We make robot grippers for a large display manufacturer, who reopens our prices every year. His robots lift bare glass, wafers and finished displays, some straight from the oven. The suction cups we buy today leave prints that must be cleaned off, and some parts stick at release.

We need a range of mark-free vacuum suction cups in eight nominal suction diameters: 6, 8, 10, 13, 16, 20, 25 and 32 mm. They work on flat parts that lie at uneven heights and a little askew. The gripper supplies 60 kPa below atmosphere and keeps suction on throughout the lift. The cups fit our existing adapters. Users change cups by hand. Sizes 10 to 32 come with whatever is needed to renew a worn contact face once, without glue or tools.

| Sizes | 6, 8 | 10, 13, 16 | 20, 25, 32 |
|---|---|---|---|
| Payload, level lift, kg | 0.04, 0.08 | 0.12, 0.20, 0.31 | 0.48, 0.75, 1.23 |
| Length, at most, mm | 15 | 23 | 34 |
| Outside diameter, at most, mm | 12 | 24 | 42 |
| Height difference taken up, at least, mm | 1.5 | 2 | 3.5 |
| Adapter shank, diameter × length, mm | 3.8 × 3.5 | 5 × 5 | 6 × 6 |
| Adapter head, diameter × length, mm | 4.9 × 2 | 6.6 × 2 | 8 × 2.5 |
| Hexagon behind the shank, mm across flats | none | 8 | 8 |

| Whole range | Target |
|---|---|
| Holding force | at least 3.5 times the payload |
| Slant of the part at pick-up | 8° any way |
| Temperature of the part | up to 180 °C |
| Mass, one cup of each size together | at most 50 g |
| Volume | 20,000 of each size a year |
| Factory cost, average per cup with its renewal, tooling apart | at most 2.50 USD |

**Design reasoning**

**What the lift asks of a cup**

Force is vacuum times area. Size 32 gives 0.06 N/mm² × π/4 × 32² = 48.3 N against a payload of 1.23 × 9.81 = 12.1 N, a factor of 4.0. Size 8 is the tightest: 3.02 N against 0.785 N, a factor of 3.8. So the whole nominal diameter has to be under vacuum, and the seal must lie outside it.

The other cases are landing on a slanted part, release without sticking, and heat passing from the part into the cup.

**Touching glass without a print**

1. *A hard insert makes the contact.* A rubber lip seals best, but it prints and sticks. A coated lip wears through, and then the whole cup is scrap. A separate hard face solves both, and is itself the renewal part. It leaks more than rubber, which the brief allows because suction stays on.

2. *The insert is natural PEEK.* Acetal is cheaper but melts below 180 °C. PEEK bears 250 °C.

3. *The seal is a flat land outside the nominal diameter.* Inside it the face is dished by 0.2 to 0.5 mm, so vacuum reaches the full diameter. The land is 1 mm wide in sizes 10 to 32, 0.75 mm in size 6 and 0.5 mm in size 8, less a 0.15 mm edge radius. The face stands 0.5 mm past the rubber, so only PEEK touches the part.

**Giving way to height and slant**

4. *One outward rubber fold is slide, hinge and spring.* A flat cup on a sprung ball joint would do the same with more pieces and a seal to wear. A second fold of the same pitch adds about 4 mm to size 6 and 14 mm to size 32. They would be 17.7 and 44 mm long, against limits of 15 and 34 mm.

5. *The insert stops on a flat roof inside the fold.* Travel is 1.8, 2.0, 2.7, 3.6, 4.5, 4.0, 5.0 and 7.0 mm for sizes 6 to 32. The roof covers the root of the back cone, so the insert lands before the cone can crease or turn inside out.

6. *Three vents cross the roof.* They are 0.8 mm wide and 0.5 mm deep. Without them the landed insert could seal vacuum into the fold and stay drawn in after release. In sizes 8, 16, 20, 25 and 32 vacuum also presses the cone onto the insert beyond the roof, so there the vents run on up the cone.

7. *The rubber is black silicone, 55 Shore A.* The part's heat reaches the lip through a PEEK rim only 0.5 mm thick. Nitrile would harden at 180 °C. Fluorocarbon rubber would last, but costs far more per kilogram. Silicone bears 200 °C.

**Holding the insert without glue**

8. *The insert is a spool that snaps into the pad's waist.* Glue would rule out renewal by hand. Waist and lip are moulded 0.3 mm under the insert's radius. The waist is also rounder than the groove's root, so it bears on both cones. Fitting stretches it by 19 to 31%.

9. *Vacuum holds the insert in.* Even if the rubber sealed only at the waist's narrowest diameter, the inward force would be at least 1.6 times the payload. In size 20 that is 0.06 × π/4 × 12.65² = 7.5 N against 4.7 N. The brief asks for 3.5 times, so the lip's seal and the waist's grip must supply the rest. Before release every size must pass a pull-out test at that load, hot and under vacuum, if need be with a tighter waist, which makes renewal by hand harder.

**Staying on the adapter**

10. *Eight pads share three necks, one per adapter.* The throat is 0.5 mm under the shank, which stretches it by 9 to 15% and makes the seal. A pocket behind it takes the head.

11. *From size 10 a rigid ring locks the neck.* Rubber hardly changes volume. For the 6.6 mm head to pass the throat, the 9 mm collar would have to swell to √(9² − 4.5² + 6.6²) = 10.2 mm, and the ring's bore is 9.4 mm. The large neck would need 11.6 mm in a 10.4 mm bore. A hose clip would need a tool. Sizes 6 and 8 carry under 0.8 N and go without a ring, which saves its cost.

12. *The ring passes over the hexagon.* That is 8/cos 30° = 9.24 mm across its corners. Three lugs on the collar spring into a recess in the bore, so the ring also stays on a loose cup.

13. *The rings are only 4.5 mm long.* In brass the six weigh about 14 g. Run along the whole neck, they would add over 10 g and break the 50 g limit.

**Making them at 20,000 of each size**

- **Inserts: injection moulded PEEK.** Turning size 32 would start from 10 g of bar for a 4.3 g part, and PEEK is dear. The price aim and the volume pay for moulds. Two side halves form the groove. One polished plate forms the face, so no parting line crosses it. The bore widens by 0.5° a side toward the face, to draw off its pin.
- **Inserts 25 and 32: cored.** Solid, they would be over 6 and 7 mm thick between bore and groove, and would sink. A channel at the groove's root leaves a 2 mm hub and a front flange just under 4 mm thick.
- **Pads: injection moulded silicone.** They are stripped warm off the core. In size 13, the worst, the waist stretches by about three quarters to pass the fold's core.
- **Rings: turned brass, tumbled and nickel plated.** A boring tool cuts the recess. Both ends are alike, so a ring cannot go on backwards.
- **Bought parts, cables and hoses: none.** Air runs through the insert's bore, the fold and the neck to the adapter. Its narrowest bore is 2.5 mm in sizes 6 and 8, 3.5 mm in size 10 and 4 mm in the rest.

**Putting a cup together and renewing it**

1. Wash and dry the pieces.
2. From size 10, push the ring over the collar until it meets the step.
3. Push the insert's small flange through the mouth until the waist closes round the groove.
4. Check on a flat plate that only PEEK touches.
5. To mount the cup, pull the ring off and slip it over the adapter. Push the neck onto the spigot, then press the ring home.
6. To renew a face, pull the old insert out and press in the spare. Sizes 10 to 32 each have one.

**Check against the brief**

| Target | Verdict |
|---|---|
| Payload and 3.5 times holding force | 3.8 or more by area, but only 1.6 is sure against pull-out of the insert: missed until the pull-out test settles how tight the waist must be; to be tested with the hard face's leakage and for pull-off from the adapter |
| Length | met: 13.5, 20.5 and 30 mm at most in the three groups, against 15, 23 and 34 mm |
| Outside diameter | met at rest: 10, 21 and 36.5 mm against 12, 24 and 42 mm; bulge when drawn in to be tested |
| Height difference | travel is there: at least 1.8, 2.7 and 4.0 mm; to be tested under load. In sizes 20 and 25 the insert meets the back cone after about 2.5 mm; if the cone does not fold away ahead of it, it must be moulded flatter |
| 8° slant | to be tested; available on landing, not once the insert lies on its stop |
| 180 °C | silicone's 200 °C is the limit; life to be tested |
| Mass | about 45 g by estimate; to be weighed |
| No prints or sticking | to be tested on the customer's glass |
| Adapters | sizes match; the smaller ring clears the hexagon's corners by only 0.16 mm on diameter, so its bore is held to 9.4 to 9.5 mm after plating; 4.5 mm of free room behind the neck, to park a ring, is to be checked on the adapters |
| Renewal by hand | spares snap in without glue or tools; pulling the old insert out by hand to be tested, as is working the lock ring to change a cup |
| Volume | moulds and bar turning suit it |
| Cost | not costed: quotes for pieces and assembly are needed before moulds are ordered; served by moulded PEEK, silicone, shared necks, two ring sizes and bare small necks |

Limits and open points:

- PEEK slides easily, so these cups suit level lifts, not parts held upright.
- The hard face cannot hold a load once suction stops. Falling glass can injure, so the instructions packed with the cups, still to be written, must demand a fence that keeps people away from the lift. A check valve and a reservoir in the gripper would only gain time, since the face leaks.
- Unfilled PEEK does not drain static charge, which can damage wafers and displays. The customer must be asked whether his need a dissipative grade, which would have to pass the print test too.
- Size 6 has little vacuum force to spare for drawing in its fold at full payload. The fold's stiffness must be measured, and its 0.6 mm wall thinned if it hangs.
- The cone vents of size 8 are only 0.1 mm deep, so its release needs testing first.
- Without vacuum, the three smallest inserts are held by only about 1 N, by estimate. If a sticking part pulls them out at release, their waists must be tighter.

The model still has the waist 0.3 mm under the insert's radius, not a tighter one.

design.py (build123d, millimetres) builds the pieces and their assembly, and ends with product, the parts list, where each made piece names the folder of its shop programs. Its other words: bodies: what moves as one, the first standing still; joins: how the copies of a body hold; joints: a tree, each at 0 in the pose drawn; stops: copies that meet at the end of a range; order: each copy with the way it comes from, and how far; show: about six seconds of the product at work; beside: lies by the product; part_of: the larger machine; yearly: how many are made in a year; spec: the ratings, loads, sizes and flows of such a product; tools: tool points with their payload.

FILE: design.py
"""Bellows vacuum cups with mark-free PEEK inserts: the eight sizes from 6 to 32, and six spare inserts."""
from collections import namedtuple
from math import asin, atan2, cos, degrees, hypot, pi, radians, sin, tan

from build123d import *


# Inserts, by nominal suction diameter. Cone angles are measured from the plane of the face; the front cone is steep enough for the melt to fill the rim.
Insert = namedtuple("Insert", "face_d bore_d height rear_d front_angle rear_angle root_radius dish")
INSERTS = {
    6: Insert(7.5, 2.8, 3, 5.6, 28, 40, 0.7, 0.2),
    8: Insert(9, 3, 3, 6.8, 28, 34, 0.7, 0.2),
    10: Insert(12, 3.5, 3.5, 8, 25, 32, 0.7, 0.2),
    13: Insert(15, 4, 5.5, 12, 30, 54, 1.3, 0.3),
    16: Insert(18, 4, 6, 13.8, 30, 52, 1.4, 0.5),
    20: Insert(22, 8, 8.5, 16.2, 36, 63, 1.6, 0.5),
    25: Insert(27, 4, 7.5, 20, 34, 39, 1.6, 0.5),
    32: Insert(34, 5, 8.5, 25, 30, 34, 1.8, 0.5),
}
RIM = 0.5
RIM_RADIUS = 0.15
REAR_EDGE = 0.5  # thickness of the rear flange's edge
REAR_RADIUS = 0.25  # spares the rubber as the flange is pushed through the waist
BORE_CHAMFER = 0.2  # at the face
BORE_DRAFT = 0.5  # the bore has its size at the back, and widens toward the face

# Moulded solid, the two largest inserts would sink. A channel at the root of the groove, inside the lines on which the waist bears, cores them out.
# Its walls stand at back_z and front_z from the insert's back, where they meet the hub.
Channel = namedtuple("Channel", "hub_d back_z front_z")
CHANNELS = {25: Channel(8, 1.6, 3.2), 32: Channel(9, 2, 4.3)}
CHANNEL_DRAFT = 2
CHANNEL_RADIUS = 0.7  # at the hub
CHANNEL_BLENDS = (1, 3)  # into the rear and the front cone

# Necks, each shared by several pads; the small one has no ring.
Neck = namedtuple("Neck", "outer_d collar_d ring_d ring_length shank_d head_d throat_length pocket_length air_d")
SMALL_NECK = Neck(7, None, None, None, 3.8, 4.9, 3.5, 2, 2.5)
MEDIUM_NECK = Neck(10.8, 9, 13, 4.5, 5, 6.6, 5, 2, 4)
LARGE_NECK = Neck(12.8, 10, 15, 4.5, 6, 8, 6, 2.5, 4)
THROAT_GRIP = 0.5  # the throat is this much under the spigot's shank: 11 to 14% of its wall
ENTRY_CHAMFER = 0.5  # leads the spigot's head in
POCKET_RADIUS = 0.5
NECK_END_RADIUS = 0.4  # of a bare neck
STEP_RADIUS = 0.2  # of the step down to the collar: the seam between neck and ring

# Pads. Heights are measured from the end of the neck; length is that of the cup with its insert.
# The back cone starts at shoulder_z and is blended into the neck; band and rise are the width and height of the bead on the fold.
# The chamber's flat roof covers the root of the back cone: it stops the insert before the cone can crease or turn inside out.
Pad = namedtuple("Pad", "neck length shoulder_z pinch blend roof_z fold_z fold_d band rise wall lip_d")
PADS = {
    6: Pad(SMALL_NECK, 13.5, 7.7, 0.8, 0.8, 8.7, 9.9, 9, 1, 0.4, 0.6, 8),
    8: Pad(SMALL_NECK, 13.5, 7.5, 0.6, 0.8, 8.5, 10, 10, 1, 0.4, 0.6, 9.4),
    10: Pad(MEDIUM_NECK, 16.5, 9.3, 1.2, 0.8, 10.3, 12.3, 13.5, 1.2, 0.5, 0.7, 12.5),
    13: Pad(MEDIUM_NECK, 19, 8.2, 0, 1.5, 9.9, 12.3, 19, 1.6, 0.9, 0.9, 15.5),
    16: Pad(MEDIUM_NECK, 20.5, 8.2, 0, 2, 10, 13, 21, 1.6, 0.9, 1, 18.5),
    20: Pad(LARGE_NECK, 24.5, 10.2, 0, 2, 12, 16.5, 24.5, 1.4, 0.6, 1.1, 22.6),
    25: Pad(LARGE_NECK, 25, 10.5, 0, 2, 12.5, 16.5, 27.5, 1.4, 0.6, 1.3, 27.3),
    32: Pad(LARGE_NECK, 30, 10.5, 0, 2.5, 14.5, 18.5, 36.5, 1.6, 0.7, 1.8, 34),
}
LIP_EDGE = 0.6
LIP_RADIUS = 0.4
ROOF_RADIUS = 0.5  # between roof and back cone
PINCH_RUN = 1  # length over which a pinched neck draws in
WAIST_GRIP = 0.3  # lip and waist are moulded this much under the insert's radius, to grip and seal
WAIST_RELIEF = 0.3  # the waist is rounder than the groove's root, so that it bears on both cones

# Vents across the roof, so that the insert at its stop cannot seal vacuum into the fold.
VENTS = 3
VENT_WIDTH = 0.8
VENT_DEPTH = 0.5
VENT_RUN_OUT = 0.4  # over this length the floor rises to the surface
# In these sizes vacuum presses the back cone onto the rear flange outside the roof, so the vents run on up the cone, past the flange's edge.
ConeVent = namedtuple("ConeVent", "depth length")
CONE_VENTS = {8: ConeVent(0.1, 0.8), 16: ConeVent(0.3, 1.5), 20: ConeVent(0.3, 3), 25: ConeVent(0.3, 3.5), 32: ConeVent(0.3, 3.5)}

# Lock rings, alike at both ends, and the lugs on the neck's collar that hold them.
RING_CHAMFER = 1.1
RING_PLAY = 0.4  # the bore is this much over the collar, which the spigot swells by 0.3; bores of 9.4 and 10.4 pass an adapter's 8 A/F hexagon
LEAD_IN = 0.5  # length of the lead-in on the collar's end and at both ends of the bore
LEAD_IN_RISE = 0.3
RING_LAND = 1  # from each end to the recess
LUGS = 3
LUG_ARC = 50
LUG_HEIGHT = 0.5
LUG_LENGTH = 1.2
LUG_FLAT = 0.3  # what the lead-in ramp leaves of the lug's top
LUG_SLACK = 0.3  # the lugs spring out this far before the ring meets the step
RECESS_DEPTH = LUG_HEIGHT - RING_PLAY / 2  # the lugs centre the ring, and press on it once the spigot is in


def crossing(a, a_angle, b, b_angle):
    """Where two lines meet, each given by a point (r, z) and its angle from the r axis."""
    slope_a, slope_b = tan(radians(a_angle)), tan(radians(b_angle))
    r = (b[1] - a[1] + slope_a * a[0] - slope_b * b[0]) / (slope_a - slope_b)
    return r, a[1] + slope_a * (r - a[0])


def offset_point(point, angle, distance):
    """A point of the parallel that lies this far to the left of a line through point at angle."""
    return point[0] - distance * sin(radians(angle)), point[1] + distance * cos(radians(angle))


def tangent_angle(point, centre, radius):
    """Angle of the line toward point that touches a circle: on its right for a positive radius, else on its left."""
    dr, dz = point[0] - centre[0], point[1] - centre[1]
    return degrees(atan2(dz, dr) + asin(radius / hypot(dr, dz)))


def groove(size, back_z=0):
    """Corners of the V round an insert: on the rear flange, at the root and on the front rim."""
    s = INSERTS[size]
    rear, front = (s.rear_d / 2, back_z + REAR_EDGE), (s.face_d / 2, back_z + s.height - RIM)
    return rear, crossing(rear, -s.rear_angle, front, s.front_angle), front


def seat_z(size):
    """Where the back of the insert lies in its pad."""
    return PADS[size].length - INSERTS[size].height


def groove_root(size):
    """Corners between an insert's two cones, as (r, z, corner radius): a round root, or the channel that cores it out."""
    s = INSERTS[size]
    rear, root, front = groove(size)
    if size not in CHANNELS:
        return [(*root, s.root_radius)]
    channel = CHANNELS[size]
    back_foot, front_foot = (channel.hub_d / 2, channel.back_z), (channel.hub_d / 2, channel.front_z)
    return [
        (*crossing(rear, -s.rear_angle, back_foot, -CHANNEL_DRAFT), CHANNEL_BLENDS[0]),
        (*back_foot, CHANNEL_RADIUS),
        (*front_foot, CHANNEL_RADIUS),
        (*crossing(front, s.front_angle, front_foot, CHANNEL_DRAFT), CHANNEL_BLENDS[1]),
    ]


def insert_outline(size):
    """Half section of an insert, as (r, z, corner radius); its back lies on z = 0."""
    s = INSERTS[size]
    rear, _, front = groove(size)
    dish_z = s.height - s.dish
    return [
        (s.bore_d / 2, 0, 0),
        (s.rear_d / 2, 0, REAR_RADIUS),
        (*rear, REAR_RADIUS),
        *groove_root(size),
        (*front, 0),
        (s.face_d / 2, s.height, RIM_RADIUS),
        (size / 2, s.height, 0),  # the land outside the nominal diameter seals on the work
        (s.bore_d / 2 + dish_z * tan(radians(BORE_DRAFT)), dish_z, 0),
    ]


def neck_end(neck):
    """Corners of a neck's end: bare and rounded, or stepped down to a collar with a lead-in for the ring."""
    if not neck.ring_d:
        return [(neck.outer_d / 2, 0, NECK_END_RADIUS)]
    collar_r = neck.collar_d / 2
    return [(collar_r - LEAD_IN_RISE, 0, 0), (collar_r, LEAD_IN, 0), (collar_r, neck.ring_length, 0), (neck.outer_d / 2, neck.ring_length, STEP_RADIUS)]


def bellows_outlines(size):
    """Half sections of a pad's outside and of its chamber, as (r, z, corner radius)."""
    pad, s = PADS[size], INSERTS[size]
    rear, _, lip = [(r - WAIST_GRIP, z) for r, z in groove(size, seat_z(size))]
    waist_in = s.root_radius + WAIST_RELIEF
    waist_out = waist_in - pad.wall
    waist = crossing(offset_point(rear, -s.rear_angle, waist_in), -s.rear_angle, offset_point(lip, s.front_angle, -waist_in), s.front_angle)
    neck_r = pad.neck.outer_d / 2
    shoulder = (neck_r - pad.pinch, pad.shoulder_z)
    foot_r = pad.fold_d / 2 - pad.rise
    back_foot, front_foot = (foot_r, pad.fold_z - pad.band / 2), (foot_r, pad.fold_z + pad.band / 2)
    lip_edge = (pad.lip_d / 2, lip[1] - LIP_EDGE)
    back_angle = tangent_angle(back_foot, shoulder, 0)
    front_angle = tangent_angle(front_foot, waist, waist_out)
    lip_angle = tangent_angle(lip_edge, waist, -waist_out)
    back_wall, front_wall = offset_point(shoulder, back_angle, pad.wall), offset_point(front_foot, front_angle, -pad.wall)
    outside = [
        (0, 0, 0),
        *neck_end(pad.neck),
        *([(neck_r, pad.shoulder_z - PINCH_RUN, pad.blend)] if pad.pinch else []),
        (*shoulder, pad.blend),
        (*back_foot, 0),
        (*front_foot, 0),
        (*crossing(front_foot, front_angle, lip_edge, lip_angle), waist_out),
        (*lip_edge, LIP_RADIUS),
        (lip_edge[0], lip[1], 0),
        (0, lip[1], 0),
    ]
    chamber = [
        (0, pad.roof_z, 0),
        (*crossing(back_wall, back_angle, (0, pad.roof_z), 0), ROOF_RADIUS),
        (*crossing(back_wall, back_angle, front_wall, front_angle), pad.wall / 2),
        (*crossing(front_wall, front_angle, lip, s.front_angle), waist_in),
        (*lip, 0),
        (0, lip[1], 0),
    ]
    return outside, chamber


def vent_outline(size, chamber):
    """Section along a vent, as (r, z): across the roof, and out at the roof's edge or on up the back cone."""
    (roof_r, roof_z, _), crest = chamber[1:3]
    floor = (0, roof_z - VENT_DEPTH)
    if size in CONE_VENTS:
        depth, length = CONE_VENTS[size]
        angle = tangent_angle(crest, (roof_r, roof_z), 0)
        deep_end, free_end = [
            offset_point((roof_r + run * cos(radians(angle)), roof_z + run * sin(radians(angle))), angle, height)
            for run, height in ((length, -depth), (length + 2 * VENT_RUN_OUT, depth))
        ]
        end = [crossing(floor, 0, deep_end, angle), deep_end, free_end]
    else:
        end = [(roof_r - VENT_RUN_OUT, floor[1]), (roof_r, roof_z), (roof_r, roof_z + VENT_DEPTH)]
    return [floor, *end, (0, end[-1][1])]


def half_section(outline):
    """A sketch in the plane of the axis, from corners given as (r, z, corner radius)."""
    with BuildSketch(Plane.XZ) as section:
        Polygon(*[corner[:2] for corner in outline], align=None)
        for r, z, radius in outline:
            if radius:
                fillet(section.vertices().sort_by_distance((r, z, 0))[0], radius)
    return section.sketch


def insert(size):
    """The PEEK spool: dished face, sealing cone, groove, rear flange and bore."""
    with BuildPart() as spool:
        revolve(half_section(insert_outline(size)), Axis.Z)
        bore_ends = spool.edges().filter_by(GeomType.CIRCLE).filter_by(Plane.XY).sort_by(SortBy.RADIUS)[:2]
        chamfer(bore_ends.sort_by(Axis.Z)[-1], BORE_CHAMFER)
    return spool.part


def bellows_pad(size):
    """The rubber pad: neck, vented roof, back cone, fold with its band, waist and lip; the neck ends on z = 0."""
    p, neck = PADS[size], PADS[size].neck
    outside, chamber = bellows_outlines(size)
    throat_r = (neck.shank_d - THROAT_GRIP) / 2
    with BuildPart() as rubber:
        revolve(half_section(outside), Axis.Z)
        with BuildSketch(Plane.XZ):  # band on the crest
            with Locations((p.fold_d / 2 - p.band, p.fold_z)):
                SlotOverall(2 * p.band, p.band)
        revolve(axis=Axis.Z)
        revolve(half_section(chamber), Axis.Z, mode=Mode.SUBTRACT)
        with BuildSketch(Plane.XZ):  # vents
            Polygon(*vent_outline(size, chamber), align=None)
        vent = extrude(amount=VENT_WIDTH / 2, both=True, mode=Mode.PRIVATE)
        with PolarLocations(0, VENTS):
            add(vent, mode=Mode.SUBTRACT)
        Hole(neck.air_d / 2)
        pocket_end = neck.throat_length + neck.pocket_length
        socket = [  # entry, throat and the pocket that traps the spigot's head
            (0, 0, 0),
            (throat_r + ENTRY_CHAMFER, 0, 0),
            (throat_r, ENTRY_CHAMFER, 0),
            (throat_r, neck.throat_length, 0),
            (neck.head_d / 2, neck.throat_length, POCKET_RADIUS),
            (neck.head_d / 2, pocket_end, POCKET_RADIUS),
            (0, pocket_end, 0),
        ]
        revolve(half_section(socket), Axis.Z, mode=Mode.SUBTRACT)
        if neck.ring_d:
            collar_r, lug_z = neck.collar_d / 2, neck.ring_length - RING_LAND - LUG_SLACK
            with BuildSketch(Plane.XZ):  # lugs, ramped toward the neck's end
                Polygon(
                    (collar_r - LUG_HEIGHT, lug_z - LUG_LENGTH),
                    (collar_r, lug_z - LUG_LENGTH),
                    (collar_r + LUG_HEIGHT, lug_z - LUG_FLAT),
                    (collar_r + LUG_HEIGHT, lug_z),
                    (collar_r - LUG_HEIGHT, lug_z),
                    align=None,
                )
            lug = revolve(axis=Axis.Z, revolution_arc=LUG_ARC, mode=Mode.PRIVATE)
            with PolarLocations(0, LUGS):
                add(lug)
    return rubber.part


def ring_bore(neck):
    """Least inside diameter of a lock ring."""
    return neck.collar_d + RING_PLAY


def lock_ring(neck):
    """The sleeve that keeps the throat shut round the spigot; its back lies on z = 0."""
    bore_r = ring_bore(neck) / 2
    with BuildPart() as ring:
        with BuildSketch():
            Circle(neck.ring_d / 2)
        extrude(amount=neck.ring_length)
        chamfer(ring.edges().filter_by(GeomType.CIRCLE), RING_CHAMFER)
        bore = [
            (0, 0, 0),
            (bore_r + LEAD_IN_RISE, 0, 0),
            (bore_r, LEAD_IN, 0),
            (bore_r, neck.ring_length - LEAD_IN, 0),
            (bore_r + LEAD_IN_RISE, neck.ring_length, 0),
            (0, neck.ring_length, 0),
        ]
        revolve(half_section(bore), Axis.Z, mode=Mode.SUBTRACT)
        with BuildSketch(Plane.XY.offset(RING_LAND)):  # recess for the lugs
            Circle(bore_r + RECESS_DEPTH)
        extrude(amount=neck.ring_length - 2 * RING_LAND, mode=Mode.SUBTRACT)
    return ring.part


def make_pad_6():
    return bellows_pad(6)


def make_pad_8():
    return bellows_pad(8)


def make_pad_10():
    return bellows_pad(10)


def make_pad_13():
    return bellows_pad(13)


def make_pad_16():
    return bellows_pad(16)


def make_pad_20():
    return bellows_pad(20)


def make_pad_25():
    return bellows_pad(25)


def make_pad_32():
    return bellows_pad(32)


def make_insert_6():
    return insert(6)


def make_insert_8():
    return insert(8)


def make_insert_10():
    return insert(10)


def make_insert_13():
    return insert(13)


def make_insert_16():
    return insert(16)


def make_insert_20():
    return insert(20)


def make_insert_25():
    return insert(25)


def make_insert_32():
    return insert(32)


def make_lock_ring_13():
    return lock_ring(MEDIUM_NECK)


def make_lock_ring_15():
    return lock_ring(LARGE_NECK)


def standing(size, x, y, heading=0, lean=0):
    edge_r = PADS[size].neck.ring_d / 2 - RING_CHAMFER if lean else 0
    return Pos(x, y, edge_r * sin(radians(lean))) * Rot(0, 0, heading + 90) * Rot(lean, 0, 0)


def lying(size, x, y, heading):
    p, neck = PADS[size], PADS[size].neck
    if neck.ring_d:
        heel_r, heel_z, heel_radius = neck.ring_d / 2, RING_CHAMFER, 0
    else:
        heel_r, heel_z, heel_radius = neck.outer_d / 2 - NECK_END_RADIUS, NECK_END_RADIUS, NECK_END_RADIUS
    dr, dz = (p.fold_d - p.band) / 2 - heel_r, p.fold_z - heel_z
    rise = atan2(dr, dz) + asin((p.band / 2 - heel_radius) / hypot(dr, dz))
    return Pos(x, y, heel_r * cos(rise) - heel_z * sin(rise) + heel_radius) * Rot(0, 0, heading) * Rot(0, 90 - degrees(rise), 0)


CUPS = {
    6: lying(6, -8.7, -36.8, 280),
    8: standing(8, -15.6, -43.9),
    10: standing(10, -30.9, -56.6),
    13: lying(13, -46.4, -39.4, 261),
    16: lying(16, -19.1, -33.8, 204),
    20: standing(20, -28.4, -23.3, 85, lean=9),
    25: standing(25, -14.2, -4.1, 125, lean=16),
    32: lying(32, -5.1, 3.6, -18),
}
SEATS = {size: place * Pos(0, 0, seat_z(size)) for size, place in CUPS.items()}
SPARE_PLACES = {
    10: Pos(7.4, -26.2),
    13: Pos(29, -27.5),
    16: Pos(-4.1, -67.2),
    20: Pos(14.2, -56.1),
    25: Pos(37.7, -45.6, INSERTS[25].height) * Rot(180, 0, 0),
    32: Pos(53.4, -14.1),
}

if __name__ == "__main__":
    assembly = Compound(children=[
        CUPS[6] * make_pad_6(),  # Pad 6-1
        SEATS[6] * make_insert_6(),  # Insert 6-1
        CUPS[8] * make_pad_8(),  # Pad 8-1
        SEATS[8] * make_insert_8(),  # Insert 8-1
        CUPS[10] * make_pad_10(),  # Pad 10-1
        SEATS[10] * make_insert_10(),  # Insert 10-1
        CUPS[10] * make_lock_ring_13(),  # Lock ring 13-1
        CUPS[13] * make_pad_13(),  # Pad 13-1
        SEATS[13] * make_insert_13(),  # Insert 13-1
        CUPS[13] * make_lock_ring_13(),  # Lock ring 13-2
        CUPS[16] * make_pad_16(),  # Pad 16-1
        SEATS[16] * make_insert_16(),  # Insert 16-1
        CUPS[16] * make_lock_ring_13(),  # Lock ring 13-3
        CUPS[20] * make_pad_20(),  # Pad 20-1
        SEATS[20] * make_insert_20(),  # Insert 20-1
        CUPS[20] * make_lock_ring_15(),  # Lock ring 15-1
        CUPS[25] * make_pad_25(),  # Pad 25-1
        SEATS[25] * make_insert_25(),  # Insert 25-1
        CUPS[25] * make_lock_ring_15(),  # Lock ring 15-2
        CUPS[32] * make_pad_32(),  # Pad 32-1
        SEATS[32] * make_insert_32(),  # Insert 32-1
        CUPS[32] * make_lock_ring_15(),  # Lock ring 15-3
        SPARE_PLACES[10] * make_insert_10(),  # Insert 10-2
        SPARE_PLACES[13] * make_insert_13(),  # Insert 13-2
        SPARE_PLACES[16] * make_insert_16(),  # Insert 16-2
        SPARE_PLACES[20] * make_insert_20(),  # Insert 20-2
        SPARE_PLACES[25] * make_insert_25(),  # Insert 25-2
        SPARE_PLACES[32] * make_insert_32(),  # Insert 32-2
    ])

RINGS = {10: "Lock ring 13-1", 13: "Lock ring 13-2", 16: "Lock ring 13-3", 20: "Lock ring 15-1", 25: "Lock ring 15-2", 32: "Lock ring 15-3"}
SERIES = {SMALL_NECK: "small", MEDIUM_NECK: "medium", LARGE_NECK: "large"}
FOLDS = {size: f"{SERIES[p.neck]} bellows {size}" for size, p in PADS.items()}
SPARES = [f"Insert {size}-2" for size in SPARE_PLACES]
# The back cone folds away ahead of the rear flange, and the insert's back lands flat on the roof
STROKES = {size: round(seat_z(size) - p.roof_z, 1) for size, p in PADS.items()}
TILT = 10  # of the face each way
VACUUM = 0.06  # N/mm2 under the atmosphere
SAFETY = 4  # on the holding force, for a level lift
UP = [0, 0, 1]


def on_axis(size, z):
    return list((CUPS[size] * Pos(0, 0, z)).position)


def along(size, way=1):
    return list(CUPS[size].z_axis.direction * way)


def payload_newtons(size):
    return VACUUM * pi * size**2 / 4 / SAFETY


def fold_joint(size):
    """The fold is slide, hinge and return spring in one."""
    p = PADS[size]
    joint = {
        "name": FOLDS[size], "type": "turn-slide", "on": "necks", "moves": f"face {size}", "flexes": f"Pad {size}-1",
        "at": on_axis(size, p.fold_z),
        "axis": along(size), "about": list(CUPS[size].x_axis.direction),
        "range": {"slide": [-STROKES[size], 0], "turn": [-TILT, TILT]},
    }
    if size == 25:
        joint["after"] = {f"{FOLDS[20]}.slide": -STROKES[20]}
    return joint


def fitting(size):
    """One cup is put together in the hand, as it is sold: the ring over the lugs, then the insert through the waist.

    To mount it, the ring is pulled off and slipped over the adapter, and pushed home once the spigot's head is in its pocket.
    """
    ring = [{"put": [RINGS[size]], "from": along(size, -1), "travel": 8}] if size in RINGS else []
    return {"group": f"cup {size}", "steps": [{"put": [f"Pad {size}-1"]}, *ring, {"put": [f"Insert {size}-1"], "from": along(size), "travel": 12}]}


def flex(seconds, shorten, tilt):
    slides = {f"{FOLDS[size]}.slide": -shorten * STROKES[size] for size in CUPS}
    return {"move": slides | {f"{FOLDS[size]}.turn": tilt * TILT for size in CUPS}, "seconds": seconds}


product = {
    "name": "Bellows suction cups with mark-free PEEK inserts, sizes 6 to 32",
    "yearly": 20000,  # of each size: a wearing part, sold from a catalogue
    "part_of": "vacuum gripper",
    "pieces": {
        # The lip takes the work's heat through the insert's thin rim, so the pads are black silicone, 55 Shore A, which bears 200 C
        **{f"Pad {size}": {"folder": f"pad_{size}", "material": "silicone", "finish": "black rubber"} for size in PADS},
        # The inserts are natural, unfilled PEEK, which bears 250 C, so the pads' 200 C limits the work.
        **{f"Insert {size}": {"folder": f"insert_{size}", "material": "PEEK", "finish": "#e8e1d0 plastic"} for size in INSERTS},
        **{f"Lock ring {d}": {"folder": f"lock_ring_{d}", "material": "brass C360", "finish": "nickel"} for d in (MEDIUM_NECK.ring_d, LARGE_NECK.ring_d)},
    },
    "bodies": {"necks": [], **{f"face {size}": [f"Insert {size}-1"] for size in CUPS}},
    # The waist is also stretched round the insert; a ring squeezes the lugs only once a spigot is in the throat
    "joins": [[f"Insert {size}-1", f"Pad {size}-1", "snap"] for size in CUPS] + [[ring, f"Pad {size}-1", "snap"] for size, ring in RINGS.items()],
    "joints": [fold_joint(size) for size in CUPS],
    "stops": [{"joint": f"{FOLDS[size]}.slide", "at": -STROKES[size], "between": [f"Insert {size}-1", f"Pad {size}-1"]} for size in CUPS],
    # Nothing is driven or wired: the only supply is the gripper's vacuum, through the neck.
    "tools": [{"on": f"Insert {size}-1", "at": on_axis(size, PADS[size].length), "payload_kg": round(payload_newtons(size) / 9.81, 2)} for size in CUPS],
    "beside": SPARES,
    "order": [
        *[fitting(size) for size in CUPS],
        {"put": ["@cup 16"]},
        *[{"put": [f"@cup {size}"], "from": way, "travel": 40} for size, way in ((20, [0, 1, 0]), (25, [0, 1, 0]), (32, [1, 0, 0]), (8, UP), (6, UP), (13, [-1, 0, 0]), (10, [0, -1, 0]))],
        {"put": SPARES, "from": UP, "travel": 20},
    ],
    # The faces tilt to meet a slanted part, vacuum draws the bellows to their stops to lift it, and venting lets them spring back.
    "show": [flex(0.8, 0, 1), flex(1.2, 0, -1), flex(0.8, 0, 0), flex(1.2, 1, 0), flex(0.8, 1, 0), flex(1.2, 0, 0)],
    "spec": {
        "grams": 45,
        "loads": [{"on": f"Insert {size}-1", "newtons": round(payload_newtons(size), 1), "way": along(size), "at": on_axis(size, PADS[size].length)} for size in CUPS],
        "flows": [
            {"of": "air", "bar": -10 * VACUUM, "in": on_axis(size, PADS[size].length - 1), "out": on_axis(size, 1), "bore": min(INSERTS[size].bore_d, PADS[size].neck.air_d)}
            for size in CUPS
        ],
    },
}
